**Product**
A corded tracked robot that cleans private swimming pools: it drives over floor and walls, scrubs them and filters the water.

**Who needs it**
Owners of pools up to 15 x 6 m and 5 m deep, who want to drop it in, switch on and lift it out clean. Dealers service it.

**Cleaning**
- Cover floor and walls in a three-hour cycle, travelling at 12 m/min or more
- Pump 16 m3/h through a 50 micron filter; hold 1 kg of dirt
- Sink unaided, yet climb walls

**Size and mass**
- Standing ready with its handle up, at most 420 mm long, 470 mm wide and 480 mm high
- At most 10.5 kg dry, without cable

**Loads**
- Lifted by one hand while still draining: 210 N
- Whatever the user opens to empty it must hold 70 N downward
- Cable pull of 100 N (IEC 60335-1)

**Environment and safety**
- Chlorinated water and strong sun; electrics to IP68 at 5 m
- A 12 mm test finger must not reach the pump through the outlet

**Must work with**
- Our poolside supply: 24 V DC, 200 W, limited at 11 A; normal running draw about 100 W
- Its 18 m floating cable: 13 mm across, 2 x 1.5 mm2, with a sealed plug whose nut is 24 mm across

**Service**
- The user empties the filter without tools
- A dealer exchanges the electrical parts without dismantling the running gear

**Volume and making**
- 20,000 a year
- We make garden and pool appliances. We have a toolroom, moulding and blow moulding halls, a press shop, welding, painting and assembly lines, and regular suppliers of castings, machined and wire parts, rubber, foam, textiles, profiles, motors and electronics.

---

**Climbing and turning on a tight mass**

The robot must sink, climb a wall and find new ground, all within 10.5 kg. Steering by two traction motors is the obvious way. A suitable gearmotor weighs 1.2 kg with its rotor and shaft, and my mass budget with one is 9.4 kg. A second brings it to 10.6 kg, over the limit, and takes the end of the dry box where the board should lie. So one 24 V gearmotor drives both tracks, and the robot only runs forward and back. To bring it off its line I use the carrying handle: it has floats, and can be set askew by hand. On a wall the floats pull to one side, and the robot comes down along another path.

The pump helps it to climb. 16 m3/h is 4.4 l/s; through the 70 mm duct, less the hub, that is 1.2 m/s, and the upward jet presses the robot to the surface with 4.4 x 1.2 = 5.3 N. Its weight under water must therefore be a few newtons. Two foam floats in the noses of the shell, at the gearmotor's end, give about 0.42 l each and level it. I estimate 3 N of remaining weight, less about 2 N that the cable lifts. This balance needs a tank test. At best it holds for a clean bag: 1 kg of sand weighs about 6 N under water, and 3 + 6 - 2 = 7 N is more than brushes pressed on with 5.3 N can hold on a wet wall. More foam would float the empty robot. Twice the jet through this duct takes 1.4 times the flow and 2.8 times the pump's 70 W, which with the drive is more than the supply's 200 W. So before release the buyer must be asked whether a robot heavy with sand may keep to the floor, and there to one line, until its bag is emptied; if so, the instructions must say so.

**Brushes that carry, tracks that connect**

Two rollers, 292 mm apart, carry brushes of 90 mm diameter and 300 mm length. The robot runs on these, so its weight does the scrubbing. Over the brushes it is 382 mm long. The gearmotor sits high and central, 167 mm from each roller axis. A gear train over that distance would put many meshes in grit. A toothed polyurethane track on each side does it with one pulley and two guide wheels. Its outer lugs hang about 10 mm above the floor and the lid's lowest bosses 12 mm, so at a step the tracks touch first. The rollers carry the torque across to the second track.

The gearmotor turns at 67 rpm. With 19 teeth on the pulley and 27 on the wheels, the rollers turn at 47 rpm: 47 x 0.283 m = 13.3 m/min. In three hours a 300 mm brush sweeps about 720 m2, against 300 m2 of floor and wall in the largest pool.

Rated torque is 2.8 N m. At the rollers that makes 4.0 N m, or 88 N at the brushes before losses. Water drag and wet weight need only about 6 N, or 12 N with 1 kg of sand; the rest is for scrubbing, seals and trapped dirt. At the pulley's 19.4 mm pitch radius the track pulls 144 N. Its 57 mm2 band, stretched by 1.07%, holds about 73 N in each run, so the return run of a new track just stays taut at rated torque. Once the polyurethane has relaxed, and at the 6 N m limit, it goes slack. Two guards therefore stand 1 mm over the lugs on the pulley; the teeth are 2.3 mm high, so they stay in mesh there. At the limit the pull is 309 N, and a roller wheel's bearing can take up to twice that, from both runs of the track; the 6802 bearings, in stainless 316, must be tested for it. This steel cannot be hardened by heat treatment: if their static rating is under 618 N, larger or ceramic ones are needed. Wheels, pulleys and guides are acetal and run on stainless bearings.

**A dry room between two lobes of filter**

Both motors and the board share one box of glass-filled PBT, 252 x 72 mm inside. Only two shafts leave it, each through a double-lip seal. At 5 m the water presses with 0.05 MPa. A long wall, 90 mm tall and 4 mm thick, taken as a clamped plate, sees 0.5 x 0.05 x (90/4)2 = 13 MPa, about a tenth of the material's strength. The cover lies underneath on an O-ring, and the water pushes it shut.

A 70 W pump motor stands upright in the middle. Its three-blade impeller has 42 mm of pitch and turns at 2,800 rpm; without slip it would move about 26 m3/h, so 16 asks for 61% of that. Under the outlet's twelve vanes, short fins stand in the gaps. Without them a 13 mm rod would pass; with them, only 10 mm.

The filter needs area. A plain bag under the box, with the same 3 l, would be 72 mm high, lift the motors by 24 mm and give about 0.10 m2. I let the bag rise in two lobes on either side of the box instead: 0.17 m2 or so, and only 48 mm under the motors. Water enters through two slots in the bottom lid, lifts rubber flaps and passes outward through the felt. The flaps fall shut on the dirt. The bag's hem is also the gasket between lid and chassis.

The lid hangs by tabs in the windows of two acetal latches. At 70 N each takes 35 N on two strips of 4.2 x 2 mm, or 2 MPa.

**Lifting it out full**

210 N is the dry robot, 1 kg of dirt and about 11 l of water. Each side takes 105 N through a slider in a slot of the side plate. As a beam between the sliders, the handle sees 105 N x 172 mm in its middle; with roughly 1,740 mm3 of section modulus the PVC grip bears 10 MPa. The floats displace about 1.3 l, so the handle rises to meet the hand under water.

Each slider can move 39.5 mm either way, which gives 13 degrees of skew. A sprung catch holds it in the middle or at an end. In air the handle has no stops of its own: it comes to lie on the cable or the rear brush, and folded forward, with its sliders in the middle, it reaches about 46 mm beyond the front brush.

**What 20,000 a year asks of the shapes**

That volume pays for moulds, so most pieces are injection moulded, with draft, even walls and ribs instead of thick sections. Most outer mouldings are ASA for the sun; chassis, duct and lid are ABS. The grip, the roller tubes and the bag's clips have constant sections, so they are extruded and sawn. The felt and flaps are die cut, and the bag's hoops are bent from stainless wire. Motors, seals, bearings, connectors and screws are bought.

**The cable, and the way back in**

The plug's 24 mm nut passes a 25 mm hole in one side plate. A rubber holder then closes the hole, and a ribbed clamp on the chassis takes the pull. The cable arches over inside to a socket on the box. Two leads run from the socket to the board and two to each motor. Supply, pump and drive have plugs of two, three and four poles. A time-lag 5 A fuse bears the running 4.3 A and opens on the supply's 11 A.

The motor unit is built and closed on the bench. The chassis takes shell, grille and end caps, then the tracks, side plates and rollers. The unit goes in from below, shifts 8.5 mm onto a loose hexagonal pin in the drive pulley, and is held by four screws together with the screen. The handle and the filter come last.

**Against the brief**

- Size: met. 382 mm long, 410 mm wide (about 420 with the handle askew), 435 mm high, against 420, 470 and 480.
- Mass: 9.4 kg budgeted against 10.5, not yet shown; the first robot must be weighed.
- Speed: 13.3 m/min at 24 V, but only about 12.3 with the 1.8 V that the cable loses; to be tested under load, and geared faster if it falls below 12. Coverage is to be tested too, since the robot cannot steer itself.
- Flow, filter and 1 kg of dirt: sized for; flow through a dirty bag is to be tested.
- Sinking, and climbing with a clean bag: to be tested. Only about 1 N is left for sinking, so the foam must be trimmed in the tank. Climbing with 1 kg of sand in the bag: not met.
- 210 N lift: the grip is met at about 10 MPa, against some 45 for PVC; arms, pivots, side plates with their slots, catch, and glued and welded joints are to be tested. 70 N on the lid: latch strips met at 2 MPa, against some 60 for acetal, the snap to be tested.
- 100 N on the cable and IP68: to be tested. Common shaft seals take 0.05 MPa only at low speed; the pump's must be rated for it at 2,800 rpm.
- Chlorine and sun: not shown. Both attack acetal; its wheels, latches and catches must be aged in them, or change material.
- Test finger: met, 10 mm.
- Supply: 24 V x 4.3 A = 103 W, or 144 W at the drive's limit, of 200 W: met. The cable's 0.42 ohm costs 1.8 V, so pump speed must be checked at its far end.
- Emptying without tools: latches and clips snap by hand; the force is to be tried.
- Exchange by a dealer: the running gear stays on. The cable between clamp and plug is under 200 mm, less than the unit's drop, so the clamp may have to be loosened first; to be tried.

Two weak spots remain. The tracks' pull bends the side plates' tips inward until the rollers prop them, which I estimate leaves about 0.35 mm between wheel flanges and plate rims; it must be measured at 6 N m, and the rims cut back if they rub. And the traction bridge can hold its 3.1 A limit only briefly before its thermal cut-out acts, so it needs better cooling or a timed limit.

design.py (build123d, millimetres) builds the pieces and their assembly, and ends with product, the parts list, where each made piece names the folder of its shop programs. Its other words: bodies: what moves as one, the first standing still; joins: how the copies of a body hold; joints: a tree, each at 0 in the pose drawn; after: joints that move first; holds_by: the pair that keeps a setting, or hand, or load; couples: gears, screws, belts and cables; rolls: how it runs on the floor; springs: their two ends; cables: drawn only; order: each copy with the way it comes from, and how far; show: about six seconds of the product at work; along: threaded on before the wire is fixed; limbs: a latch, tab or flap that bends as part of its piece; carries: the load of its use; yearly: how many are made in a year; spec: the ratings, loads, sizes and flows of such a product; turn: leaves its place by turning; drives: what moves each axis; tools: tool points with their payload; unit: two parts of one bought reducer or screw. Part 1 of 3:

FILE: design.py
"""Diagnostic Pro: a corded, tracked pool cleaner with one traction motor and one pump.

x runs along the rollers (cable side +x), y along the travel (front -y), z up from the pool floor.
"""

from functools import cache
from math import acos, asin, atan2, cos, degrees, hypot, pi, radians, sin, tan

from build123d import *


# ---------------------------------------------------------------- sizes
WALL, THIN = 3, 2.5
DRAFT, FINE, SHUT = 1, 0.6, 3  # degrees; the last where a mould's halves shut on each other
COVE, RIB_COVE, TOOTH_COVE = 1.2, 0.6, 0.5  # inside corners between walls, at the roots of ribs, and at teeth and flats that drive

# Shell: a hexagon with round corners
TOP_Z, TOP_R, SLOPE = 266.5, 40, 62
NOSE_Y, NOSE_Z, NOSE_R, CHIN = 94.5, 134, 50, 35
SKIRT_Y, SKIRT_Z = 97.4, 58
SHELL_X = 126
SKIRT_SCREW_X, SKIRT_SCREW_Z, PAD_W = 90, 68, 6
GATE_W, GATE_ROOM = 16, 0.8  # the pocket in the chassis for the vestige of the shell's gate

# End caps
RIM_X, RIM_W, RIM_H = 122, 7, 4.5
CAP_X, CAP_R, CAP_DRAFT, LEDGE_Z = 157, 23, 4, 103.5
CAP_BOTTOM, CAP_GATE_Y = 65.6, 25
CAP_SCREWS, CAP_BOSS_D, CAP_BOSS = [(40, 160), (-40, 160), (0, 82)], 7.4, 11  # the chassis' bosses are the cap's pilots
CAP_PLAY = 0.8  # further room at the second boss, toward the first, and all round the third

# Side plates
PLATE_IN, PLATE_RIM, PLATE_X, TOWER_X = CAP_X, 186.6, 191.5, 176.5
ARCH_R, ARCH_TOP, TIP_R, FENDER_Z = 165, 160, 21, 84
TOWER_Z, TOWER_Y, TOWER_R = 235, 52, 14
BEAD_W, BEAD_H, FENDER_LIP = 7, 2.8, 5.5
PIVOT_Z, SLOT_Y, SLOT_H = 199, 39.5, 14.5
RECESS_R, RECESS_Y, RECESS_X = 14, 22, 170.3
NOTCH_Y, NOTCH_Z = 17, 211
CABLE_D, CABLE_Y, CABLE_Z, HOLDER_D = 13, -62, 171, 35
SLEEVE_D, NUT_D = 25, 24  # the plug's nut passes the holder's hole
CLAMP_X, CLAMP_L, CLAMP_H, CLAMP_BOSS, BITE = 145, 9, 11.5, 13.5, 0.8  # the cable's anchorage
CLAMP_HOLES = (-17, 30)  # from the cable; its screws stand on either side of the motor's post
EGG_L, EGG_R = 110, 30  # the cable's float
PLATE_SCREWS = [(s * y, z) for y, z in ((84, 36), (70.5, 123)) for s in (1, -1)]  # upright; z is the underside of the chassis' lug
LUG_X, LUG_W, LUG_HIGH, BRACKET_T = 158.6, 8.4, 11.5, 2
BEAM_X, BEAM_Y, BEAM_STEP = 169, 116.5, 10  # the ribs that carry the rollers' axles
GUSSETS, GUSSET_H = 16, 4  # round the root of each of those axles

# Rollers
AXLE_Y, AXLE_Z = 146, 45
BRUSH_L, BLADE_R, FIN_R, MAT, ROWS, FINS = 300, 45, 43, 5, 12, 24
TUBE_D, TUBE_WALL, TUBE_L, KEY_W, KEY_L = 50, 3.7, 322.4, 4.3, 10
WHEEL_X, WHEEL_FACE, DRUM_R, FLANGE_R = 151, 163.7, 30.5, 28

# Tracks: three inner teeth to each lug
TRACK_X, TRACK_W, BAND, LUG_H, TOOTH_H = 164, 19, 3, 6, 2.3
LUGS, WHEEL_TEETH = 44, 27
PULLEY_TEETH, DRIVE_Z = 19, 126
GUIDE_Y, GUIDE_Z, GUIDE_R, TAKE_UP = 52, 102, 19.5, 3.5
BORE, RACE_D, BEARING_D, BEARING_W = 15, 17.9, 24, 5  # 6802 bearings
WHEEL_SEAT, GUIDE_SEAT = 177, 172  # inner faces of the bearings; the pulleys' lie with the wheels'
SEAT_D, SEAT_W, LIP_D, JOURNAL_R = 23.92, 5.1, 23.3, 13
END_FLOAT, GUARD_GAP = 0.1, 1  # of a roller, each way, which props the plates' tips against the tracks' pull; of the guards over the lugs on a pulley
HEX, HEX_PLAY, PIN_X, PIN_L, PIN_EDGE, ADAPTOR_X, ADAPTOR_L = 10, 0.55, 148, 26, 1.5, 137.5, 18  # drive pin

# Handle
LEAN, FOLD, FOLD_BACK, SKEW = 2, 95, 110, 13
ARM_L, FOOT_R, NECK_W = 204, 11, 44
FOOT_IN, FOOT_X, WAIST_X, HEAD_X, COLLAR_X, SEAT_X = 178, 198, 190, 204, 176, 183.5
OVAL, FLOAT_R, HEAD_R, COLLAR_R = 44, 27.5, 29.2, 31.5  # the oval's round ends stand OVAL apart
SEAM_X, FLOAT_END_X = 94, 48
GRIP_W, GRIP_H, GRIP_WALL, GRIP_IN = 30, 29, 3, 36
SLIDER_D, SLIDER_X, PIVOT_HEAD = 14, 166.2, 194.2
SHOE_L, SHOE_H = 20, 18  # the slider's flange
BUSH_D, BUSH_BORE, BUSH_L, NUT_L = 6, 4.4, 19, 8
COMB_Y, COMB_BACK, COMB_X, COMB_Z = 31, 168.4, 171.4, 203
CATCH_Y, CATCH_TRAVEL = 40, 12
BUTTRESS_L, BUTTRESS_T = 10, 2.2  # behind each guide of a catch
SPRING_X, SPRING_Z, SHELF_Z, SPRING_D, SPRING_WIRE, SPRING_FREE = 165.5, 163, 186, 12, 0.9, 30

# Outlet
GRILLE_R, THROAT_R, VANES, TONGUE_W = 46, 36.3, 12, 12
VANE_Z, GRILLE_L, TONGUE_X, WINDOW_X, DUCT_Z, DUCT_SCREW = -10, 23, 43.2, 43.4, 197, 30
IMPELLER_Z, IMPELLER_R, HUB_L, BLADE_PITCH, BLADE_SWEEP, BLADE_T = 196, 34, 19, 42, 95, 2.2

# Inner floats
FOAM_X, FOAM_R, FOAM_BACK, FOAM_L, FOAM_END = 130, 45.6, 93, 116, 16
PEG_Y, PEG_D, PEG_IN = 112, 10, 16

# Chassis and filter
FRAME_X, FRAME_Y, ROOM_X, ROOM_Y = 154, 93.2, 150.6, 89.9
LID_Z, FRAME_RAIL, FRAME_TOP = 22, 76, 184
DRAIN_Y, DRAIN_Z, LATCH_Z, LATCH_SCREW, LATCH_BOSS, LATCH_W, TAB_X, TAB_W = 50, 45, 58, 7, 5.5, 30, 156.4, 20
LID_X, LID_Y, LID_BOSS, INLET_Y, INLET_L, INLET_W = 160.8, 100, 10, 35, 200, 22
FLAP_L, FLAP_W, FLAP_T, FLAP_EDGE = 212, 46, 1.5, 7
FLAP_SCREWS, FLAP_SCREW_Y, BAR_W, BAR_T, COLLAR_D, COLLAR_H = (-85, 0, 85), 12, 10, 1, 5.4, 1.25
BAG_X, BAG_IN, BAG_OUT, BAG_SADDLE, BAG_TOP = 132, 57.5, 80, 73.5, 158.5
FELT, PINCH, HEM_IN, LOBE_R, SADDLE_R = 1.5, 0.3, 1.8, 10, 4
HOOP_X, HOOP_D, HOOP_R = 112, 3, 20
CLIP_L, END_CLIP_Y, END_CLIP_L, JAW, BARB_Y = 282, 57, 80, 1.3, 14
SCREEN_X, SCREEN_Y, SCREEN_Z, SCREEN_TOP, MESH = 145, 55, 77, 150, 12

# Motor unit
BOX_X, BOX_Y, BOX_Z, CEILING, LOW_CEILING, STEP_X = 126, 36, 90, 180, 162, 44  # inside sizes
BOX_WALL, BOX_COVE, FLANGE_T, COVER_T = 4, 2, 4.3, 4.3
FLANGE_X, FLANGE_Y, POST_X, POST_Y = 141.5, 51.5, 136.5, 46.5
GEAR_FACE, GEAR_SCREW, PUMP_SCREW, SEAL_D, SEAL_W, SEAL_X = -125.3, 24, 22, 22, 7, 136.5
DRIVE_SHAFT, DRIVE_FLAT, SHAFT_END, PUMP_SHAFT, PUMP_END, PUMP_END_L, PUMP_FLAT = 10, 4, 145.5, 8, 6, 15.8, 2.5
PILOT_D, PILOT_L, REGISTER_D = 16, 3, 16.18  # both motors' spigots; their shafts stay within 0.09 of the seals' axes, against 0.3 of lip
LEAD_IN, UNCOUPLE = 20, 8.5  # the shafts' cones, in degrees; the shift that frees the unit from the drive pin
SOCKET_X, SOCKET_Y = 80, 10
BOARD_X, BOARD_Z, BOARD_L, BOARD_W, BOARD_T, BOARD_SCREW = 85, 140, 76, 64, 1.6, (33, 27)
HEADER_X, HEADERS, PIN_PITCH = -29, {2: -15, 3: -3, 4: 12.5}, 3.96  # poles and place on the board: supply, pump and drive

# Worked out
LID_TOP = LID_Z + WALL
SILL_Z = LID_TOP + FELT - PINCH  # the chassis' lower edge stands on the bag's hem all round
HEM_X, HEM_Y, LATCH_NOTCH = LID_X - HEM_IN, LID_Y - HEM_IN, FRAME_X - 0.2
NUT_FACE = PIVOT_HEAD - BUSH_L
CLAMP_BED, PAD_Z = CABLE_Z + CLAMP_H, SKIRT_SCREW_Z + PAD_W / 2 + 0.2
CLAMP_SCREWS = [(CLAMP_X, CABLE_Y + y) for y in CLAMP_HOLES]
CLAMP_MIDDLE, CLAMP_SPAN = sum(CLAMP_HOLES) / 2, CLAMP_HOLES[1] - CLAMP_HOLES[0]
POST_Z = BOX_Z + FLANGE_T
BOX_TOP, LOW_TOP = CEILING + BOX_WALL, LOW_CEILING + BOX_WALL
HOOP_Y = (BAG_IN + BAG_OUT) / 2
POSTS = [(i * POST_X, j * POST_Y) for i in (1, -1) for j in (1, -1)]
COVER_SCREWS = [(i * x, j * y) for x, y in ((21, POST_Y), (63, POST_Y), (105, POST_Y), (POST_X, 35)) for i in (1, -1) for j in (1, -1)]
GEAR_SCREWS = [(i * GEAR_SCREW, DRIVE_Z + j * GEAR_SCREW) for i in (1, -1) for j in (1, -1)]
DUCT_SCREWS = [(i * DUCT_SCREW, j * DUCT_SCREW) for i in (1, -1) for j in (1, -1)]
BOARD_SCREWS = [(i * BOARD_SCREW[0], j * BOARD_SCREW[1]) for i in (1, -1) for j in (1, -1)]
UP = (Align.CENTER, Align.CENTER, Align.MIN)
DOWN = (Align.CENTER, Align.CENTER, Align.MAX)
CUT = Mode.SUBTRACT


# ---------------------------------------------------------------- outlines and drafted bodies
def lean(depth, angle=FINE):
    return depth * tan(radians(angle))


def side(x, way=1):
    """A plane across the rollers; its sketches are drawn in (y, z)."""
    return Plane((x, 0, 0), x_dir=(0, way, 0), z_dir=(way, 0, 0))


def flank(y, z, way=1):
    """A plane along the rollers, facing way along y."""
    return Plane((0, y, z), x_dir=(1, 0, 0), z_dir=(0, way, 0))


def level(z, way=1):
    return Plane((0, 0, z), x_dir=(1, 0, 0), z_dir=(0, 0, way))


def drafted(outline, plane, depth, angle=DRAFT):
    """The outline, drawn out from the plane, narrowing by the draft."""
    return plane * Solid.extrude_taper(outline.face(), (0, 0, depth), angle)


def end_edges(part, axis, end=-1):
    return part.faces().sort_by(axis)[end].outer_wire().edges()


def figure(*points, radii=()):
    """A polygon; radii lists (corner number, radius)."""
    clockwise = sum((b[0] - a[0]) * (b[1] + a[1]) for a, b in zip(points, points[1:] + points[:1])) > 0
    with BuildSketch() as outline:
        Polygon(*(points[::-1] if clockwise else points), align=None)
        for corner, radius in radii:
            fillet(outline.vertices().sort_by_distance(points[corner])[0], radius)
    return outline.face()


def mirrored(*half, radii=()):
    """A polygon from its right half."""
    return figure(*half, *[(-y, z) for y, z in reversed(half)], radii=[*radii, *[(-1 - k, r) for k, r in radii]])


def oblong(length, width, radius, at=(0, 0)):
    with BuildSketch() as outline:
        with Locations(at):
            RectangleRounded(length, width, radius)
    return outline.sketch


def oval(radius, apart=OVAL, at=(0, 0)):
    with BuildSketch() as outline:
        with Locations(at):
            SlotCenterToCenter(apart, 2 * radius)
    return outline.sketch


def stroke(path, width):
    """A band with round ends along a path."""
    face = Face(Wire(path).offset_2d(width / 2))
    return face if face.normal_at().Z > 0 else -face


def section(*points, radii=()):
    """Half the section of a round piece, in (radius, z)."""
    return Plane.XZ * figure(*points, radii=radii)


def taper_pin(diameter, depth):
    """A drafted pin, or the hole that it leaves, with that diameter on z = 0."""
    return Solid.make_cone(diameter / 2, diameter / 2 - lean(depth), depth)


def boss(diameter, height, bore=0, depth=0):
    """A boss that stands on z = 0 with that diameter at its tip, and its pilot hole."""
    with BuildPart() as part:
        Cone(diameter / 2 + lean(height), diameter / 2, height, align=UP)
        if bore:
            with Locations(level(height, -1)):
                add(taper_pin(bore + 0.1, depth or height), mode=CUT)
                Cone(bore / 2 + 0.4, bore / 2, 0.4, align=UP, mode=CUT)
    return part.part


def rib(length, height, thickness=1.8):
    """A drafted rib along x that stands on z = 0."""
    with BuildSketch() as outline:
        Rectangle(length, thickness)
    return drafted(outline.sketch, Plane.XY, height, FINE)


def coved(ribs, wall, radius=RIB_COVE):
    """Ribs or teeth that stand on the plane wall, with a cove round their roots."""
    with BuildPart() as part:
        add(ribs)
        with Locations(wall):
            Box(1000, 1000, 2, align=DOWN)
        fillet([e for e in part.edges() if abs(wall.to_local_coords(e.center()).Z) < 0.01 and e.length < 1000], radius)
        split(bisect_by=wall)
    return part.part


def socket(diameter, depth, top, hole, slot=0):
    """The room for a boss that stands on z = 0, and its screw's hole through the top; a slot is so much longer along x."""
    with BuildPart() as room:
        if slot:
            add(drafted(oval(diameter / 2 + 0.1 + lean(depth), slot), Plane.XY, depth, FINE))
            add(drafted(oval(diameter / 2 + 0.8, slot), Plane.XY, 0.7, 45))
        else:
            Cone(diameter / 2 + 0.1 + lean(depth), diameter / 2 + 0.1, depth, align=UP)
            Cone(diameter / 2 + 0.8, diameter / 2 + 0.1, 0.7, align=UP)
        Cylinder(hole / 2, depth + top, align=UP)
    return room.part


def flatted(diameter, flat):
    """A round with one flat, so far from the axis."""
    with BuildSketch() as outline:
        Circle(diameter / 2)
        with Locations((flat, 0)):
            Rectangle(diameter, diameter, align=(Align.MIN, Align.CENTER), mode=CUT)
    return outline.sketch


def hexagon(across):
    with BuildSketch() as outline:
        RegularPolygon(across / 2, 6, major_radius=False)
    return outline.sketch


# ---------------------------------------------------------------- body
@cache
def body_outline(out=0.0):
    """The shell's section, grown by out."""
    slope, chin, nose = radians(SLOPE), radians(CHIN), NOSE_R + out
    top, skirt = TOP_Z + out, SKIRT_Y + out
    half_turn, toward = (pi - slope - chin) / 2, (chin - slope) / 2
    corner = (NOSE_Y + nose / cos(half_turn) * cos(toward), NOSE_Z + nose / cos(half_turn) * sin(toward))
    throat = (skirt, corner[1] - (corner[0] - skirt) * tan(chin))
    shoulder = (corner[0] - (top - corner[1]) / tan(slope), top)
    return mirrored((skirt, 20), throat, corner, shoulder, radii=[(1, 7 - out), (2, nose), (3, TOP_R + out)])


def shell_room(way):
    return drafted(body_outline(-WALL), side(-way * SHELL_X, way), SHELL_X, 0.55)


def outlet_outline():
    """The hole for the grille's throat, with a notch for each tongue."""
    with BuildSketch() as outline:
        Circle(THROAT_R + 2.4)
        Rectangle(2 * (TONGUE_X - 1), TONGUE_W + 2)
    return outline.sketch


def make_shell():
    with BuildPart() as shell:
        extrude(side(0) * body_outline(), SHELL_X, both=True)
        add([shell_room(1), shell_room(-1)], mode=CUT)
        split(bisect_by=level(SKIRT_Z))
        with BuildSketch(side(0)):  # a web in each nose, with a peg for the inner float
            add(body_outline(-1))
            Rectangle(2 * (PEG_Y - PEG_D), 3 * TOP_Z, mode=CUT)
        extrude(amount=0.9, both=True)
        with Locations(side(-0.9, -1)), Locations((PEG_Y, NOSE_Z), (-PEG_Y, NOSE_Z)):
            add(boss(PEG_D, FOAM_X - FOAM_L + PEG_IN - 0.9, PEG_D - 3))
        for way in (1, -1):
            with Locations(flank(way * SKIRT_Y, SKIRT_SCREW_Z, way)), GridLocations(2 * SKIRT_SCREW_X, 1, 2, 1):
                Cylinder(1.6, 8, mode=CUT)  # its screws go in from outside, behind the brushes
        extrude(level(TOP_Z) * outlet_outline(), -6, mode=CUT)
        with Locations(level(TOP_Z, -1)):
            Cone(THROAT_R + 2.2 + COVE, THROAT_R + 2.2, COVE, align=UP, mode=CUT)  # a lead-in under the grille's flange
    return shell.part


@cache
def cap_body(inset=0.0):
    """An end cap without its rim; with inset, the room inside it."""
    start = RIM_X + RIM_W - 1.5 - 2 * inset
    depth = CAP_X - inset - start
    with BuildPart() as ledge:
        add(drafted(body_outline(0.4 - inset + lean(2 * inset, DRAFT)), side(start), depth))
        split(bisect_by=Plane((start, 0, LEDGE_Z - inset), z_dir=(lean(1, DRAFT), 0, 1)), keep=Keep.BOTTOM)
    with BuildPart() as cap:
        add(drafted(body_outline(-inset + lean(2 * inset, CAP_DRAFT)), side(start), depth, CAP_DRAFT))
        split(bisect_by=level(LEDGE_Z - 8))
        fillet([e for e in end_edges(cap, Axis.X) if e.bounding_box().max.Z > LEDGE_Z], CAP_R - inset)
        add(ledge.part)
    return cap.part


def cap_edge():
    """The plane of an end cap's lower edge, which falls toward the side plate"""
    return Plane((CAP_X, 0, CAP_BOTTOM), z_dir=(lean(1, SHUT), 0, 1))


def make_end_cap():
    with BuildPart() as cap:
        add(drafted(body_outline(RIM_H), side(RIM_X), RIM_W, 2))
        fillet([e for e in end_edges(cap, Axis.X) if e.center().Z > 25], 2)
        add(cap_body())
        root = (side(RIM_X + RIM_W) * body_outline()).wire()  # a cove blends the rim into the cap
        fillet([e for e in cap.edges() if e.bounding_box().size.X < 0.01 and root.distance_to(e @ 0.5) < 0.3 and e.center().Z > LEDGE_Z + 1], 1.8)
        add(cap_body(WALL), mode=CUT)
        add(drafted(body_outline(0.4), side(RIM_X), SHELL_X + 0.2 - RIM_X, 2), mode=CUT)  # takes the shell's edge
        split(bisect_by=cap_edge())
        with Locations((CAP_X - WALL / 2, CAP_GATE_Y, CAP_BOTTOM)):  # a level land for the gate
            Box(WALL, 10, 1, align=UP)
        with Locations(side(CAP_X)):
            with Locations([(y, z + LUG_HIGH + 1) for y, z in PLATE_SCREWS if z > CAP_BOTTOM]):  # a way for the side plate's upper screws
                Box(LUG_W + 2 * BRACKET_T + 2.4, 90, 10, align=(Align.CENTER, Align.MAX, Align.CENTER), mode=CUT)
            with Locations(CAP_SCREWS):
                add(boss(CAP_BOSS_D + 5, CAP_BOSS + THIN - WALL))
            for (y, z), play, slot in zip(CAP_SCREWS, (0, 0, CAP_PLAY), (0, CAP_PLAY, 0)):  # the first locates the cap, the second clocks it, the third is free
                with Locations((y, z, -WALL)):
                    add(socket(CAP_BOSS_D + play, CAP_BOSS, THIN, 4.2, slot), mode=CUT)
            with Locations((CABLE_Y, CABLE_Z)):
                Cylinder(SLEEVE_D / 2 + 0.3, 10, mode=CUT)
            with Locations((0, DRIVE_Z)):  # the pulley's inner end runs on this journal
                shoulder = TRACK_X - THIN - 0.4 - CAP_X
                add(revolve(section((0, 0), (15.2, 0), (15.1, shoulder), (JOURNAL_R, shoulder), (JOURNAL_R - 0.07, 9.5), (JOURNAL_R - 0.6, 10), (0, 10)), mode=Mode.PRIVATE))
                add(revolve(section((0, -WALL), (12.2, -WALL), (12.1, 1.2), (10, 1.2), (9.85, 10), (0, 10)), mode=Mode.PRIVATE), mode=CUT)
            with Locations((GUIDE_Y, GUIDE_Z), (-GUIDE_Y, GUIDE_Z)):  # takes the end of a guide's axle, and keeps its bearing on
                tip = GUIDE_SEAT - 0.2 - CAP_X
                add(revolve(section((BORE / 2, 0), (9.7, 0), (9.5, tip - 0.7), (RACE_D / 2, tip), (BORE / 2 + 0.5, tip), (BORE / 2 + 0.16, tip - 0.4)), mode=Mode.PRIVATE))
        with Locations(side(CAP_X - WALL, -1)), Locations((PEG_Y, NOSE_Z), (-PEG_Y, NOSE_Z)):
            add(boss(PEG_D, CAP_X - WALL - FOAM_X - FOAM_END + PEG_IN, PEG_D - 3))
    return cap.part


def arch_outline(out=0.0):
    """The bulge of a side plate: an arch that runs out into a round tip at each roller."""
    centre, tip = Vector(0, ARCH_TOP - ARCH_R), Vector(AXLE_Y, AXLE_Z)
    turn = atan2((tip - centre).Y, AXLE_Y) + acos((ARCH_R - TIP_R) / (tip - centre).length)
    normal = Vector(cos(turn), sin(turn))
    with BuildSketch() as outline:
        with BuildLine():
            Line((0, AXLE_Z - TIP_R - out), (AXLE_Y, AXLE_Z - TIP_R - out))
            nose = CenterArc(tip, TIP_R + out, -90, 90 + degrees(turn))
            Line(nose @ 1, centre + normal * (ARCH_R + out))
            mirror(about=Plane.YZ)
            CenterArc(centre, ARCH_R + out, degrees(turn), 180 - 2 * degrees(turn))
        make_face()
    face = outline.face()
    return face if face.normal_at().Z > 0 else -face


@cache
def plate_body(inset=0.0):
    """A side plate's bulge and tower; with inset, the room inside them."""
    start = PLATE_IN - inset
    top, foot = TOWER_Z - inset + lean(inset, 3), FENDER_Z - 10
    shoulder = TOWER_Y - (inset - lean(inset, 3)) * tan(radians(SLOPE / 2))
    with BuildPart() as tower:
        add(drafted(mirrored((shoulder + (top - foot) / tan(radians(SLOPE)), foot), (shoulder, top), radii=[(1, TOWER_R - inset)]), side(start), TOWER_X - inset - start, 3))
        fillet([e for e in end_edges(tower, Axis.X) if e.center().Z > foot + 5], 6 - inset)
    with BuildPart() as plate:
        add(drafted(arch_outline(lean(PLATE_X - start, DRAFT) - inset), side(start), PLATE_X - inset - start))
        fillet(end_edges(plate, Axis.X), 4 - inset)
        add(tower.part)
        on_arch = lambda e: abs(hypot(e.center().Y, e.center().Z - ARCH_TOP + ARCH_R) - ARCH_R + inset - 0.4) < 0.6
        fillet([e for e in plate.edges() if on_arch(e) and start + 2 < e.center().X < TOWER_X + 0.5 - inset and e.center().Z > LEDGE_Z], 3 + inset)
    return plate.part


def track_opening():
    """What is left open under the fenders, behind the plate's rim."""
    drop = lean(PLATE_RIM - 100, SHUT)
    return Solid.extrude(Plane.XZ.offset(-250) * figure((100, -40), (PLATE_RIM, -40), (PLATE_RIM, FENDER_Z), (100, FENDER_Z + drop)), (0, -500, 0))


def bead_paths():
    """The rubbing ribs of a side plate."""
    centre, tip, edge = Vector(0, ARCH_TOP - ARCH_R), Vector(AXLE_Y, AXLE_Z), BEAD_W / 2 + 0.5
    turn = atan2((tip - centre).Y, AXLE_Y) + acos((ARCH_R - TIP_R) / (tip - centre).length)
    with BuildLine() as crown:
        CenterArc(centre, ARCH_R - edge - 0.5, 74.5, 31)
    with BuildLine() as corner:
        Line((104, AXLE_Z - TIP_R + edge), (AXLE_Y, AXLE_Z - TIP_R + edge))
        nose = CenterArc(tip, TIP_R - edge, -90, 90 + degrees(turn))
        Line(nose @ 1, nose @ 1 + (nose % 1) * 42)
    with BuildLine() as sickle:
        RadiusArc((94.5, 46), (115.5, 88), 110)
    return [crown.wire(), *[w for path in (corner.wire(), sickle.wire()) for w in (path, path.mirror(Plane.YZ))]]


def recess(grow, floor, angle):
    """The ramp round an end of the slot, into which the arm's foot sinks when the handle is skewed; with grow, the wall behind it."""
    far, half = SLOT_Y + RECESS_R + grow, RECESS_R + grow
    outline = figure((10, PIVOT_Z - half), (far, PIVOT_Z - half), (far, PIVOT_Z + half), (10, PIVOT_Z + half), radii=[(1, half - 0.3), (2, half - 0.3)])
    with BuildPart() as ramp:
        add(drafted(outline, side(TOWER_X - grow, -1), TOWER_X - grow - floor, angle))
        split(bisect_by=Plane((TOWER_X - grow, -RECESS_Y, 0), z_dir=(1, -lean(1, SKEW), 0)))
        mirror(about=Plane.XZ)
    return ramp.part


def handle_slot():
    return drafted(oval(SLOT_H / 2 + 0.1, 2 * SLOT_Y, (0, PIVOT_Z)), side(TOWER_X, -1), 9)


def stub_axle(seat, beyond, play=0.1):
    """A hollow axle on a side plate's inner face; a 6802 bearing slips on toward the shoulder, since the load never turns on its inner ring"""
    shoulder, radius = PLATE_X - WALL - seat - BEARING_W - play, BORE / 2 - 0.06
    land, tip = shoulder + BEARING_W + 2 * play - 0.5, shoulder + BEARING_W + beyond
    with BuildPart() as axle:
        revolve(section((0, -1), (BORE, -1), (BORE, 0), (RACE_D / 2 - 0.2 + lean(shoulder), 0), (RACE_D / 2 - 0.2, shoulder), (radius, shoulder), (radius, land),
                        (radius - lean(tip - land), tip - 0.4), (radius - 0.5, tip), (5 + lean(tip + 1), tip), (5, 0), (0, 0), radii=[(3, COVE), (10, COVE)]))
    return axle.part


def bracket():
    """A channel from a side plate's inner face to the chassis; it takes a lug between its cheeks, and is screwed up against it. y = 0 under the lug"""
    length = PLATE_X - WALL + 0.5 - FRAME_X - 0.3
    middle = BRACKET_T / 2 + lean(WALL + LUG_X - FRAME_X)
    root = BRACKET_T + 2 * lean(length - LUG_X + FRAME_X)
    with BuildPart() as part:
        with Locations((0, -BRACKET_T / 2)):
            add(rib(LUG_W + 2 * root + 0.6, length, root))
        with Locations(*[Location((way * (LUG_W / 2 + 0.3 + middle), 4.5), 90) for way in (1, -1)]):
            add(rib(12, length, root))
        fillet([e for e in part.edges() if e.length > length - 1 and abs(e.center().X) < LUG_W / 2 + 1 and abs(e.center().Y) < 1], 1)
        with Locations((0, -BRACKET_T / 2, PLATE_X - WALL + 0.5 - LUG_X)):
            Cylinder(2.25, 2 * BRACKET_T, rotation=(90, 0, 0), mode=CUT)
    return part.part


def track_guard(way):
    """An arc over the pulley, one lug's pitch long; it leaves the track less room to lift than its teeth are high"""
    radius = PULLEY_TEETH * PITCH / 2 / pi + BAND / 2 + LUG_H + GUARD_GAP + 1
    with BuildLine() as path:
        CenterArc((0, DRIVE_Z), radius, 90 - way * 18, -way * 3 * 360 / PULLEY_TEETH)
    return drafted(stroke(path.wire(), 2), side(PLATE_X - WALL + 0.5, -1), TRACK_W + 2, FINE)


def beam():
    """Three deep ribs, tied by four short ones, that carry the rollers' axles"""
    depth = PLATE_X - WALL + 0.5 - BEAM_X
    with BuildPart() as ribs:
        with Locations(side(BEAM_X + depth, -1)):
            add(drafted(oblong(2 * BEAM_Y, 2 * BEAM_STEP + 1.8, 0.5, (0, AXLE_Z)), Plane.XY, depth, FINE))
        for near, far in ((-30, 30), (30, BEAM_Y - 0.9), (0.9 - BEAM_Y, -30)):
            with Locations(side(BEAM_X + depth, -1)), Locations([((near + far) / 2, AXLE_Z + way * BEAM_STEP / 2) for way in (1, -1)]):
                add(drafted(oblong(far - near - 1.8, BEAM_STEP - 1.8, 2 * RIB_COVE), Plane.XY, depth, -FINE), mode=CUT)
    return ribs.part


@cache
def make_side_plate():
    inside, tower_inside = PLATE_X - WALL, TOWER_X - WALL
    with BuildPart() as plate:
        add(plate_body())
        with BuildSketch(side(PLATE_X)):  # the tips lie a little below the middle panel
            with GridLocations(2 * 205, 1, 2, 1), Locations((0, 22)):
                Circle(116)
        extrude(amount=-0.4, mode=CUT)
        for path in bead_paths():
            with BuildPart():
                extrude(side(inside) * stroke(path, BEAD_W), WALL + BEAD_H)
                fillet(faces().sort_by(Axis.X)[-1].edges(), BEAD_H)
        with BuildPart():  # a lip along each fender's edge
            add(drafted(arch_outline(lean(PLATE_X - PLATE_IN, DRAFT) + 0.7), side(PLATE_IN), inside - PLATE_IN))
            with Locations((PLATE_IN, 0, FENDER_Z)):
                Box(2 * PLATE_X, 4 * AXLE_Y, FENDER_LIP, align=UP, mode=Mode.INTERSECT)
        add(plate_body(WALL), mode=CUT)
        with BuildPart(mode=CUT):  # the free-standing ribs are cored from behind, above the beam
            add([drafted(stroke(path, 2.6), side(inside), 1.6, 10) for path in bead_paths()[3:]])
            split(bisect_by=level(AXLE_Z + BEAM_STEP + 2.5))
        add(track_opening(), mode=CUT)
        # handle slot, with a recess round each end
        add(recess(2.4, COMB_BACK, 3))
        with Locations(side(tower_inside + 0.5, -1)):
            with Locations((0, PIVOT_Z + SLOT_H / 2 + 1.8)):
                add(rib(2 * SLOT_Y + 10, tower_inside + 0.5 - COMB_BACK, 4))  # this rail carries the robot; the slider's flange runs behind it
            with Locations((0, PIVOT_Z + SHOE_H / 2 + 1.6)):
                add(rib(2 * SLOT_Y + SHOE_L, 14, 2.9))  # and under this one, so that it can't turn with the pivot's screw
            with Locations(*[Location((way * (NOTCH_Y + 1.1), (NOTCH_Z + TOWER_Z) / 2 - 1.5), 90) for way in (1, -1)]):
                add(rib(TOWER_Z - NOTCH_Z - 0.6, 14, 2.4))  # the cheeks of the button's notch hang the rail from the tower's top
            with Locations(*[Location((way * (CATCH_Y + 1.1), SHELF_Z - 5.5), 90) for way in (1, -1)]):
                add(rib(16, tower_inside - PLATE_IN))  # the catch's guides
            with Locations([(way * (CATCH_Y + 1.1 + BUTTRESS_L / 2), SHELF_Z + 1.4) for way in (1, -1)]):
                add(rib(BUTTRESS_L, tower_inside - PLATE_IN, BUTTRESS_T))  # they take the pull of the folded handle
        add(recess(0, RECESS_X, 8), mode=CUT)
        add(handle_slot(), mode=CUT)
        add(drafted(oblong(2 * NOTCH_Y + 0.7, 60, 1.6, (0, NOTCH_Z + 29.65)), side(TOWER_X, -1), 21), mode=CUT)
        with Locations(side(TOWER_X)), Locations((0, 169)):
            Cylinder(4, 0.6, mode=CUT)  # a shallow dimple
        # axles, guards, brackets and ribs
        add(coved([beam(), track_guard(1), track_guard(-1)], side(inside, -1)))
        with Locations(side(inside + 0.5, -1)):
            with Locations([(way * (BEAM_Y + AXLE_Y - 6) / 2, AXLE_Z + k * BEAM_STEP / 2) for k in (-2, -1, 0, 1, 2) for way in (1, -1)]):
                add(rib(AXLE_Y - 4 - BEAM_Y, inside + 0.5 - PLATE_RIM, 2.4))
        with Locations(side(inside, -1)):
            with Locations((AXLE_Y, AXLE_Z), (-AXLE_Y, AXLE_Z)):
                add(stub_axle(WHEEL_SEAT, 9, END_FLOAT))
                with PolarLocations(13, GUSSETS):  # gussets, inside the wheel's flange
                    add(rib(10.4, GUSSET_H, 2.2))
            with Locations((0, DRIVE_Z)):
                add(stub_axle(WHEEL_SEAT, 0.4))
            with Locations((GUIDE_Y, GUIDE_Z), (-GUIDE_Y, GUIDE_Z)):
                add(stub_axle(GUIDE_SEAT, 5))
        with Locations(side(inside + 0.5, -1)), Locations(PLATE_SCREWS):
            add(coved(bracket(), level(0.5)))
        with Locations(side(tower_inside + 1, -1)):  # seat of the catch spring
            with Locations((0, SPRING_Z - 1.1)):
                add(rib(SPRING_D + 5, 15.5, 2.4))
            with Locations(*[Location((way * (SPRING_D / 2 + 1.3), SPRING_Z + 2), 90) for way in (1, -1)]):
                add(rib(7, 15))
    return plate.part


def make_cable_side_plate():
    with BuildPart() as plate:
        add(make_side_plate())
        with Locations(side(TOWER_X)), Locations((CABLE_Y, CABLE_Z)):
            Cylinder(SLEEVE_D / 2, 8, mode=CUT)
    return plate.part


def make_cable_holder():
    """A rubber bush whose lip snaps behind the side plate; its sleeve stops the end cap's hole. The clamp behind it takes the cable's pull."""
    bore, sleeve, end = CABLE_D / 2, SLEEVE_D / 2, FRAME_X - TOWER_X
    with BuildPart() as holder:
        revolve(section((bore, end), (sleeve - 1, end), (sleeve, end + 1), (sleeve, -9), (sleeve + 1.5, -WALL - 1.5), (sleeve + 1.5, -WALL), (sleeve, -WALL),
                        (sleeve, 0), (HOLDER_D / 2, 0), (HOLDER_D / 2, 2.6), (11.5, 4), (10.8, 7.5), (bore, 7.5)))
        fillet([e for e in holder.edges().filter_by(GeomType.CIRCLE) if e.radius > 10 and e.arc_center.Z > 1], 1.4)
    return holder.part


def make_cable_clamp():
    """One of two like halves, screwed to the chassis behind its wall; their ribs bite into the cable's jacket. z = 0 on the cable's axis"""
    bore, half = CABLE_D / 2, CLAMP_L / 2
    teeth = [corner for z in (-2.6, 0, 2.6) for corner in ((bore, z - 1), (bore - BITE, z - 0.3), (bore - BITE, z + 0.3), (bore, z + 1))]
    with BuildPart() as clamp:
        add(drafted(oblong(CLAMP_L, CLAMP_SPAN + 8, 3, (0, CLAMP_MIDDLE)), Plane.XY, CLAMP_H, FINE))
        with BuildPart(mode=CUT):
            with Locations((0, CLAMP_MIDDLE)):
                add(drafted(oblong(CLAMP_L - 3.6, CLAMP_SPAN - 7, COVE), level(CLAMP_H, -1), CLAMP_H - THIN))
            fillet(faces().sort_by(Axis.Z)[0].edges(), 0.9)
        with Locations([(0, y) for y in CLAMP_HOLES]), Locations(level(CLAMP_H, -1)):
            add(taper_pin(4, CLAMP_H), mode=CUT)
        Cylinder(bore + 2.2, CLAMP_L - 1, rotation=(0, 90, 0))
        split(bisect_by=Plane.XY)
        add(side(0) * revolve(section((0, -half), (bore + 0.5, -half), (bore, 0.8 - half), *teeth, (bore, half - 0.8), (bore + 0.5, half), (0, half)), mode=Mode.PRIVATE), mode=CUT)
    return clamp.part


def make_cable_float():
    bore = CABLE_D / 2 - 0.3  # it grips the cable
    with BuildPart() as egg:
        with BuildSketch(Plane.XZ):
            with BuildLine():
                skin = Spline((10, -EGG_L / 2), (25, -35), (EGG_R, -5), (24, 30), (10, EGG_L / 2))
                Polyline(skin @ 1, (bore, EGG_L / 2), (bore, -EGG_L / 2), skin @ 0)
            make_face()
        revolve()
    return egg.part


# ---------------------------------------------------------------- outlet
def tongue_back():
    """The outer side of a tongue of the grille, from its root to its tip, in (radius, z)."""
    tip = -WALL - lean(SHELL_X - TONGUE_X) - 0.1
    return [(TONGUE_X - 1.7, 2 - GRILLE_L), (TONGUE_X - 1.3, VANE_Z), (TONGUE_X, tip - 0.8), (TONGUE_X, tip)]


def tongue_taper():
    """A tongue's width, which narrows from its window down to its root"""
    return drafted(oblong(3 * GRILLE_R, TONGUE_W + 0.8, 2), level(0, -1), GRILLE_L, SHUT)


def make_grille():
    """z = 0 lies on the shell. Two tongues snap under the shell's wall; a screwdriver frees them through their windows."""
    outer, root = THROAT_R + 2.2, 4 - GRILLE_L
    with BuildPart() as tongue:
        extrude(section((outer - 1.5, root - 2), *tongue_back(), (TONGUE_X - 1.6, tongue_back()[-1][1]), (TONGUE_X - 2.8, VANE_Z), (TONGUE_X - 3.2, root), (outer - 1.5, root)), TONGUE_W, both=True)
        extrude(section((outer - 1.7, root - 2), (outer + lean(GRILLE_L), root - 2), (outer, 0), (outer - 1.7, 0)), TONGUE_W, both=True)
        add(tongue_taper(), mode=Mode.INTERSECT)
    with BuildPart() as grille:
        revolve(section((THROAT_R, 3), (THROAT_R - lean(3 - VANE_Z), VANE_Z), (THROAT_R, -GRILLE_L), (outer - lean(GRILLE_L), -GRILLE_L), (outer, 0), (GRILLE_R, 0), (GRILLE_R - 0.1, 3), radii=[(4, COVE)]))
        fillet(grille.edges().filter_by(GeomType.CIRCLE).group_by(Axis.Z)[-1].sort_by(SortBy.RADIUS)[-1], 2)
        with Locations(level(VANE_Z)):
            with PolarLocations((THROAT_R + 1) / 2, VANES):
                add(rib(THROAT_R + 1, 3 - VANE_Z, 2))
            Cone(4.6, 4.3, 3 - VANE_Z, align=UP)
            Cone(2.2, 1.8, 0.5 - VANE_Z, align=UP, mode=CUT)
        with Locations(level(VANE_Z, -1)), PolarLocations(THROAT_R - 3.5, VANES, 180 / VANES):  # fins under the gaps keep fingers from the impeller
            add(rib(9, 8))
        with PolarLocations(0, 2):
            with Locations((outer, 0, 0)):  # the cove stops at each window
                Box(2 * COVE, TONGUE_W + 0.8, COVE + 0.1, align=DOWN, mode=CUT)
            add(tongue.part)
            with Locations((outer, 0, 0)):  # the two windows
                Box(WINDOW_X - outer, TONGUE_W + 0.8, 3, align=(Align.MIN, Align.CENTER, Align.MIN), mode=CUT)
    return grille.part


def make_duct():
    """The tube round the impeller, with a bell mouth; its ears stand on the motor box, so that the blades keep their gap"""
    length, bore = TOP_Z - GRILLE_L - 0.8 - DUCT_Z, IMPELLER_R + 1
    with BuildPart() as duct:
        with BuildSketch():
            for angle in (45, -45):
                SlotCenterToCenter(2 * hypot(DUCT_SCREW, DUCT_SCREW), 8, rotation=angle)
            Circle(bore + 2, mode=CUT)
            with Locations(DUCT_SCREWS):
                Circle(1.6, mode=CUT)
        extrude(amount=THIN)
        revolve(section((bore + lean(length), length), (bore, 2), (bore + 1.2, 0), (bore + 2.7, 0), (bore + 2.7 - lean(length), length)))
    return duct.part


def make_inner_float():
    """Closed-cell foam in a nose of the shell, between two pegs, at the gearmotor's heavy end; z runs along the rollers"""
    with BuildSketch() as outline:
        Circle(FOAM_R)
        with Locations((FOAM_BACK - NOSE_Y, 0)):
            Rectangle(FOAM_R, 2 * FOAM_R, align=(Align.MAX, Align.CENTER), mode=CUT)
        fillet(outline.vertices().group_by(Axis.X)[0], 5)
    with BuildPart() as foam:
        add(drafted(outline.sketch, level(0), FOAM_L, FINE))
        with BuildPart():
            add(drafted(outline.sketch, level(0, -1), FOAM_END, 3))
            add(revolve(section((0, 0), (FOAM_R + 1, 0), (FOAM_R - 1.2, -6), (FOAM_R - 6.5, -FOAM_END), (0, -FOAM_END)), mode=Mode.PRIVATE), mode=Mode.INTERSECT)
        with Locations(level(FOAM_L, -1), level(-FOAM_END)), Locations((PEG_Y - NOSE_Y, 0)):
            add(taper_pin(PEG_D + 0.8, PEG_IN + 0.2), mode=CUT)
    return foam.part


def impeller_blade(outer, low, high):
    """A helical band between two heights over the blade's middle surface."""
    rise = BLADE_PITCH * BLADE_SWEEP / 360
    z = (HUB_L - rise) / 2
    return Solid.sweep(section((5, z + low), (outer, z + low), (outer, z + high), (5, z + high)), Helix(BLADE_PITCH, rise, 20, center=(0, 0, z), lefthand=True), is_frenet=True)


def make_impeller():
    """Three left-handed blades, 42 mm a turn, driven by the shaft's flat: 16 m3/h at 2,800 rpm, anticlockwise from above"""
    with BuildPart() as impeller:
        revolve(section((0, 0), (6.3, 0), (6.5, HUB_L / 2), (6.3, HUB_L - 2), (5.2, HUB_L), (0, HUB_L)))
        with PolarLocations(0, 3):
            add(impeller_blade(IMPELLER_R, -BLADE_T / 2, BLADE_T / 2))
        add(drafted(flatted(PUMP_END + 0.32, PUMP_FLAT + 0.16), Plane.XY, PUMP_END_L, 0.55), mode=CUT)  # it seats on the shaft's end
        Cylinder(1.7, 40, mode=CUT)
    return impeller.part


# ---------------------------------------------------------------- handle (z = 0 on the pivot line)
def arm_face():
    return Plane((FOOT_X, 0, 0), x_dir=(0, 1, 0), z_dir=(ARM_L, 0, FOOT_X - HEAD_X))


def arm_hollow_side():
    """All that lies behind the curved edge of an arm's walls; the waist clears the tower and the cable's holder when the handle swings skewed."""
    neck = ARM_L - COLLAR_R
    with BuildSketch(Plane.XZ) as outline:
        with BuildLine():
            waist = Polyline((WAIST_X - 3, -80), (WAIST_X - 3, 0), (WAIST_X, 2 * FOOT_R), (WAIST_X, 70))
            edge = TangentArc(waist @ 1, (COLLAR_X, neck), tangent=(0, 1))
            Polyline(edge @ 1, (COLLAR_X, 300), (100, 300), (100, -80), waist @ 0)
        make_face()
    return Solid.extrude(outline.sketch.face().moved(Pos(0, 120, 0)), (0, -240, 0))


def arm_outline():
    spread = atan2(NECK_W / 2 - FOOT_R, ARM_L - HEAD_R)
    foot = FOOT_R + 0.3
    with BuildSketch() as outline:
        with BuildLine():
            toe = CenterArc((0, 0), foot, 180 + degrees(spread), 180 - 2 * degrees(spread))
            Polyline(toe @ 1, (foot / cos(spread) + ARM_L * tan(spread), ARM_L), (-foot / cos(spread) - ARM_L * tan(spread), ARM_L), toe @ 0)
        make_face()
        add(oval(HEAD_R, at=(0, ARM_L)))
        fillet([v for v in outline.vertices() if abs(v.Y - ARM_L + HEAD_R) < 2 and abs(v.X) > OVAL / 2 + 0.2], 5)
    face = outline.face()
    return face if face.normal_at().Z > 0 else -face

def make_arm():
    depth, head, neck = HEAD_X + 4 - COLLAR_X, (0, ARM_L), ARM_L - HEAD_R
    wall_at = lambda z: FOOT_X - THIN + z * (HEAD_X - FOOT_X) / ARM_L
    hub = lambda length: side(FOOT_IN + length, -1) * boss(2 * FOOT_R - 0.4, length)
    with BuildPart() as room:
        add(drafted(mirrored((FOOT_R - 1.7, 8), (NECK_W / 2 - 2.2, neck - 0.3)), side(COLLAR_X), depth))
        add(drafted(oval(FLOAT_R - 0.6, at=head), side(COLLAR_X), depth, FINE))
        add(hub(23), mode=CUT)
        with Locations(side(FOOT_IN - 2)):
            add(revolve(section((6.0, 0), (FOOT_R - 2.2, 0), (FOOT_R - 2.5, 23), (6.3, 23)), mode=Mode.PRIVATE))
        split(bisect_by=arm_face().offset(-THIN), keep=Keep.BOTTOM)
        floors = room.faces().filter_by(arm_face()).sort_by(Axis.Z)
        fillet([*floors[-1].edges(), *floors[-2].edges().filter_by(GeomType.LINE)], COVE)
        add(coved(side(HEAD_X, -1) * Location((0, (neck + 10) / 2), 90) * rib(neck - 9, depth, 2.1), -arm_face().offset(-THIN)), mode=CUT)
        with Locations(side(HEAD_X, -1)), Locations(head), GridLocations(26, 2 * FLOAT_R - 5, 2, 2), Locations(Location((0, 0), 90)):
            add(rib(6, HEAD_X - SEAT_X), mode=CUT)  # the float stops on these
        for way in (1, -1):  # low ribs and four bosses
            course = [(way * y, z) for y, z in ((5, 30), (7, 88), (8, 123), (12, 143), (19, 159))]
            for (y0, z0), (y1, z1) in zip(course, course[1:]):
                with Locations(side(wall_at(z1) + 0.3, -1)), Locations(Location(((y0 + y1) / 2, (z0 + z1) / 2), degrees(atan2(z1 - z0, y1 - y0)))):
                    add(rib(hypot(y1 - y0, z1 - z0) + 0.6, 8), mode=CUT)
            for y, z in course[1:3]:
                with Locations(side(wall_at(z) + 0.3, -1)), Locations((y, z)):
                    add(boss(7, 9.5), mode=CUT)
                    with Locations(level(10.3, -1)):
                        add(taper_pin(4, 10))
    with BuildPart() as arm:
        add(drafted(arm_outline(), side(COLLAR_X), depth))
        split(bisect_by=arm_face(), keep=Keep.BOTTOM)
        fillet(end_edges(arm, Axis.X), 2.5)
        add(arm_hollow_side(), mode=CUT)
        with BuildPart():
            add(drafted(oval(COLLAR_R, at=head), side(COLLAR_X), 9, 2))
            chamfer(faces().sort_by(Axis.X)[-1].edges(), 2.4)
        add(hub(WAIST_X + 1 - FOOT_IN))
        add(room.part, mode=CUT)
        bore, seat = BUSH_D / 2 + 0.1, PIVOT_HEAD - FOOT_IN - 0.2
        add(side(FOOT_IN) * revolve(section((0, 0), (bore + lean(6), 0), (bore, 6), (bore + lean(seat - 6), seat), (4.4, seat), (4.6, 23), (0, 23)), mode=Mode.PRIVATE), mode=CUT)
    return arm.part


def make_float_body():
    """z = 0 at the seam, where the end is welded on."""
    length = SEAT_X - SEAM_X
    with BuildPart() as body:
        add(drafted(oval(FLOAT_R), Plane.XY, length, 0.55))
        fillet(end_edges(body, Axis.Z), 1.2)
        fillet(end_edges(body, Axis.Z, 0), 0.9)
        with BuildPart(mode=CUT):
            add(drafted(oval(FLOAT_R - WALL), Plane.XY, length - WALL, 0.55))
            fillet(faces().sort_by(Axis.Z)[-1].edges(), WALL / 2)
        add(drafted(oval(FLOAT_R - WALL / 2), Plane.XY, 3.2), mode=CUT)
    return body.part


def grip_outline(out=0.0, top=FLOAT_R):
    """The grip's section, grown by out: round below, and flat on top, where it lies flush with the floats."""
    half = GRIP_W / 2 + out
    return mirrored((half, FLOAT_R - GRIP_H - out), (half, top + out), radii=[(0, half - 1), (1, 5 + out)])


def make_float_end():
    """z = 0 at the seam. The grip is cemented into a trough, and hooks over a spigot at its closed end; the float stays sealed."""
    length = SEAM_X - FLOAT_END_X
    floor, mouth = length - GRIP_IN, 0.05 + lean(GRIP_IN)
    inward = Plane((0, 0, length), x_dir=(-1, 0, 0), z_dir=(0, 0, -1))
    with BuildPart() as room:
        add(drafted(oval(FLOAT_R - 2.8), level(-3), length, FINE))
        add(drafted(grip_outline(mouth + THIN, 2 * FLOAT_R), inward, GRIP_IN + THIN, FINE), mode=CUT)
        fillet(room.edges().filter_by(lambda e: e.center().Y > FLOAT_R - 4 and abs(e.center().X) < OVAL / 2 - 1 and 0 < e.center().Z < length - 4), COVE)
        fillet(end_edges(room, Axis.Z), COVE - 0.2)
        with Locations(inward):  # ribs tie the trough to the walls
            with Locations((0, FLOAT_R - GRIP_H / 2)):
                add(rib(OVAL + 2 * FLOAT_R, GRIP_IN, 2.2), mode=CUT)
            with GridLocations(GRIP_W - 8, 1, 2, 1), Locations(Location((0, -GRIP_H / 2), 90)):
                add(rib(FLOAT_R + GRIP_H / 2, GRIP_IN, 2.2), mode=CUT)
    with BuildPart() as end:
        add(drafted(oval(FLOAT_R + 0.4), Plane.XY, length, FINE))
        fillet(end_edges(end, Axis.Z), 3)
        fillet(end_edges(end, Axis.Z, 0), 1.6)
        add(drafted(oval(FLOAT_R - WALL / 2 - 0.02), level(0, -1), 3))
        add(room.part, mode=CUT)
        add(drafted(grip_outline(mouth, 2 * FLOAT_R), inward, GRIP_IN, FINE), mode=CUT)
        with BuildPart():
            add(drafted(grip_outline(-GRIP_WALL - 0.05), level(floor), 8))
            chamfer(faces().sort_by(Axis.Z)[-1].edges(), 0.5)
        add(drafted(oblong(GRIP_W - 11, GRIP_H - 12, 7, (0, FLOAT_R - GRIP_H / 2)), level(floor - THIN), 8), mode=CUT)
    return end.part


def make_grip():
    with BuildPart() as grip:
        with BuildSketch():
            add(grip_outline())
            add(grip_outline(-GRIP_WALL), mode=CUT)
        extrude(amount=FLOAT_END_X + GRIP_IN, both=True)
    return grip.part


def make_slider():
    """The handle's pin, which runs in the slot; its flange lies behind the catch's comb. It is moulded over the pivot's nut."""
    length, neck, face = FOOT_IN - 0.2 - SLIDER_X, SLIDER_D / 2, NUT_FACE - SLIDER_X
    with BuildPart() as slider:
        extrude(oblong(SHOE_L, SHOE_H, 1.5), 2)
        revolve(section((0, 2), (neck + 0.04, 2), (neck - 0.1, length - 0.4), (neck - 0.5, length),
                        (BUSH_D / 2 + 0.5, length), (BUSH_D / 2 + 0.08, length - 0.4), (BUSH_D / 2 + 0.05, face), (0, face)))
        extrude(level(face) * hexagon(7), -NUT_L, mode=CUT)
        Cylinder(2.6, face - NUT_L, align=UP, mode=CUT)
    return slider.part


def make_pivot_bush():
    """The pivot screw clamps it to the nut in the slider, steel on steel, and the arm turns on it"""
    with BuildPart() as bush:
        Cylinder(BUSH_D / 2, BUSH_L, align=UP)
        chamfer(end_edges(bush, Axis.Z), 0.2)
        Cylinder(BUSH_BORE / 2, BUSH_L, align=UP, mode=CUT)
    return bush.part


def catch_taper():
    """The room behind a catch's comb, which widens toward the window in its back plate"""
    back, half, top = PLATE_IN + 0.3, COMB_Y + 0.9, COMB_Z + 0.9
    return drafted(mirrored((half, SHELF_Z - 2), (half, top)), side(back), COMB_X - back, SHUT)


def make_catch():
    """A button, a back plate and a comb; pressing the button drops the comb under the slider."""
    back, shelf_top, button = PLATE_IN + 0.3, SHELF_Z + 2.2, NOTCH_Z + CATCH_TRAVEL
    shoulder, high = TOWER_Z - WALL - 0.15, TOWER_Z - 0.2 - button
    rise = lean(COMB_X - back)
    with BuildPart() as catch:
        extrude(side(back) * mirrored((CATCH_Y, SHELF_Z), (CATCH_Y, 212), (23, shoulder), radii=[(1, 6)]), 2.2)
        add(catch_taper().split(level(shelf_top)), mode=CUT)
        with BuildPart():
            extrude(Plane.XZ * figure((back, SHELF_Z), (COMB_X, SHELF_Z + rise), (COMB_X, shelf_top + rise), (back, shelf_top)), CATCH_Y, both=True)
            add(catch_taper(), mode=Mode.INTERSECT)
        with BuildSketch(side(COMB_X)):
            add(mirrored((COMB_Y, SHELF_Z + 1), (COMB_Y, COMB_Z), radii=[(1, 1)]))
            with Locations((0, PIVOT_Z + 5)):
                SlotCenterToCenter(10, SLIDER_D + 0.3, rotation=90, mode=CUT)
        extrude(amount=COMB_BACK - COMB_X)
        fillet(catch.edges().filter_by(Axis.Y).sort_by_distance((COMB_BACK, 0, shelf_top))[0], COVE)
        with Locations(side(back)), Locations(*[Location((way * (SPRING_D / 2 + 1.3), SHELF_Z - 2), 90) for way in (1, -1)]):
            add(rib(6, COMB_X - back))
        with BuildPart():
            add(drafted(oblong(2 * NOTCH_Y - 0.6, high, 0.8, (0, button + high / 2)), side(back), TOWER_X - 0.6 - back, FINE))
            with BuildSketch(Plane.XZ):  # the rounded, ribbed face for the thumb
                with Locations((TOWER_X - 0.6, TOWER_Z)):
                    Rectangle(12, 12)
                    with Locations((-6.2, -6.5)):
                        Circle(6.3, mode=CUT)
            extrude(amount=NOTCH_Y, both=True, mode=CUT)
            with Locations(*[(TOWER_X - 0.9 - 0.09 * max(k - 2, 0) ** 2 * 2.6, 0, button + 1.6 + 1.8 * k) for k in range(5)]):
                Cylinder(0.65, 2 * NOTCH_Y - 4, rotation=(90, 0, 0))
        with BuildPart(mode=CUT):
            add(drafted(oblong(2 * NOTCH_Y - 4.6, high - 4, COVE + 0.4, (0, button + high / 2)), side(back), TOWER_X - 4.2 - back))
            fillet(faces().sort_by(Axis.X)[-1].edges(), COVE)
    return catch.part


def make_catch_spring():
    with BuildPart() as spring:
        Cylinder(SPRING_D / 2, SHELF_Z - SPRING_Z, align=UP)
        Cylinder(SPRING_D / 2 - SPRING_WIRE, SHELF_Z - SPRING_Z, align=UP, mode=CUT)
    return spring.part


# ---------------------------------------------------------------- tracks and rollers
def track_course(pitch, short=0.0):
    """The pitch line: for each wheel its centre, signed radius, and the headings at which the track comes and goes."""
    wheel, pulley, guide = WHEEL_TEETH * pitch / 2 / pi, PULLEY_TEETH * pitch / 2 / pi, short - (GUIDE_R + LUG_H + BAND / 2)
    rounds = [(Vector(AXLE_Y, AXLE_Z), wheel), (Vector(GUIDE_Y, GUIDE_Z), guide), (Vector(0, DRIVE_Z), pulley), (Vector(-GUIDE_Y, GUIDE_Z), guide), (Vector(-AXLE_Y, AXLE_Z), wheel)]
    heads = [atan2((b - a).Y, (b - a).X) - asin((q - p) / (b - a).length) for (a, p), (b, q) in zip(rounds, rounds[1:] + rounds[:1])]
    return [(centre, radius, heads[k - 1], heads[k]) for k, (centre, radius) in enumerate(rounds)]


def track_edges(pitch, out=0.0, short=TAKE_UP):
    """Arcs and straights of the track, out from its pitch line; unstretched, it falls short of the guides."""
    at = lambda centre, radius, head: centre + Vector(sin(head), -cos(head)) * (radius + out)
    course, edges = track_course(pitch, short), []
    for (centre, radius, come, go), following in zip(course, course[1:] + course[:1]):
        wrap = (go - come) % (2 * pi) if radius > 0 else -((come - go) % (2 * pi))
        edges.append(Edge.make_three_point_arc(*[at(centre, radius, come + wrap * f) for f in (0, 0.5, 1)]))
        edges.append(Edge.make_line(at(centre, radius, go), at(*following[:3])))
    return edges


def track_pitch():
    pitch = 6.5
    for _ in range(8):
        pitch = sum(edge.length for edge in track_edges(pitch, short=0)) / (3 * LUGS)
    return pitch


PITCH = track_pitch()  # of the stretched track, and of the wheels


@cache
def track_teeth():
    """For each inner tooth: the number of the arc or straight that it lies on, its place and its heading."""
    step = sum(edge.length for edge in track_edges(PITCH)) / (3 * LUGS)
    teeth, run = [], 0.75 * step
    for number, edge in enumerate(track_edges(PITCH)):
        while run < edge.length:
            way = edge % (run / edge.length)
            teeth.append((number, edge @ (run / edge.length), degrees(atan2(way.Y, way.X))))
            run += step
        run -= edge.length
    return teeth


def mesh_angle(wheel):
    """The angle at which a tooth of the track lies in that wheel (0 rear, 2 pulley, 4 front)."""
    headings = [heading for number, _, heading in track_teeth() if number == 2 * wheel]
    return headings[len(headings) // 2] - 90


def make_track():
    """Polyurethane of 50 Shore D, 120 MPa: the band's 57 mm2 stretch 1% for 68 N. Drawn in (y, z), 1% short; the guides stretch it to 73 N,
    so that the return run stays taut up to the rated pull of 144 N."""
    places = [Location(at, heading) for _, at, heading in track_teeth()]
    with BuildPart() as lug:
        extrude(mirrored((3.7, -0.5), (2.9, -BAND / 2 - LUG_H), radii=[(1, 0.8)]), TRACK_W / 2, both=True)
        with BuildSketch(Plane.YZ):
            RectangleRounded(BAND + 2 * LUG_H, TRACK_W, 2.5)
        extrude(amount=4, both=True, mode=Mode.INTERSECT)
    with BuildPart() as track:
        with BuildSketch():
            add(Face(Wire(track_edges(PITCH, BAND / 2)), [Wire(track_edges(PITCH, -BAND / 2))]))
            with Locations(places):
                add(mirrored((1.85, 0.8), (1.1, BAND / 2 + TOOTH_H)))
        extrude(amount=TRACK_W / 2, both=True)
        with Locations(places[1::3]):
            add(lug.part)
    return track.part


def toothed_outline(teeth):
    """A toothed ring's outline, with a gap on +x."""
    tip = teeth * PITCH / 2 / pi - BAND / 2
    root, mouth = tip - TOOTH_H - 0.3, 2.1
    gap = [Vector(tip, -mouth), Vector(root, -1.4), Vector(root, 1.4), Vector(tip, mouth)]
    gap[0], gap[3] = gap[0].normalized() * tip, gap[3].normalized() * tip
    return figure(*[tuple(corner.rotate(Axis.Z, k * 360 / teeth))[:2] for k in range(teeth) for corner in gap])


def bearing_seat(floor, mouth):
    """The bored seat of a 6802 bearing's outer ring, behind a lip with a lead-in."""
    seat, lip = SEAT_D / 2, LIP_D / 2
    return section((0, floor), (seat, floor), (seat, floor + SEAT_W), (lip, floor + SEAT_W), (lip, floor + SEAT_W + 0.4), (seat + 0.3, mouth), (0, mouth))


def centring_rib(radius):
    """A thin rib with a straight crest and a lead-in."""
    with BuildPart() as part:
        extrude(section((radius - 1.2, 0), (radius, 0), (radius, 17), (radius - 1.2, 19)), 1, both=True)
        add(rib(3 * radius, 19, 1.1), mode=Mode.INTERSECT)
    return part.part


def make_wheel():
    """z = 0 at the face of the inner flange. The spigot slips into the roller's tube, and the side plates keep it there."""
    drum, width, bore, seat = WHEEL_FACE - WHEEL_X, TRACK_W + 0.6, TUBE_D / 2 - TUBE_WALL, WHEEL_SEAT - WHEEL_FACE
    with BuildPart() as wheel:
        revolve(section((0, 0), (0, -THIN), (bore - 2.8, -THIN), (bore - 2.6, -22), (bore - 1.1, -22), (bore - 0.7, -21), (bore - 0.5, -THIN), (DRUM_R - 2.8, -THIN), (DRUM_R - 2.6, -drum), (DRUM_R - 0.15, -drum), (DRUM_R, 0),
                        radii=[(2, COVE), (6, 0.4), (7, COVE)]))
        fillet([e for e in wheel.edges().filter_by(GeomType.CIRCLE) if e.radius > DRUM_R - 0.5], 1.8)
        add(coved(drafted(toothed_outline(WHEEL_TEETH), level(-0.5), width + 0.5, 0.55), Plane.XY, TOOTH_COVE))
        revolve(section((14.5, 0), (21.3, 0), (21.5, width), (14.3, width), radii=[(0, COVE), (1, COVE)]), mode=CUT)
        revolve(section((0, -THIN), (10.8, -THIN), (11, seat), (0, seat)), mode=CUT)
        revolve(bearing_seat(seat, width), mode=CUT)
        with PolarLocations(16.5, 8):  # the tube floods and drains through these
            Cylinder(1.6, 2 * THIN, mode=CUT)
        with Locations(level(-THIN, -1)), PolarLocations(0, 6, 30):  # ribs centre the drafted spigot
            add(centring_rib(bore - 0.12))
        with Locations(level(-THIN, -1)), Locations(((bore + DRUM_R) / 2 - 1.6, 0)):  # key for the tube's notch
            add(rib(DRUM_R - bore - 1.4, KEY_L - KEY_W / 2, KEY_W - 0.4))
    return wheel.part


def make_wheel_flange():
    """The outer flange, welded into the toothed ring; its shear joint is drawn as melted"""
    with BuildPart() as flange:
        revolve(section((19.3, THIN / 2), (19.4, -3), (21.1, -3), (21.45, -2.5), (21.5, 0), (FLANGE_R, 0), (FLANGE_R, THIN), (19.4, THIN)))
        fillet([e for e in flange.edges().filter_by(GeomType.CIRCLE) if e.radius > FLANGE_R - 0.5], 1)
    return flange.part
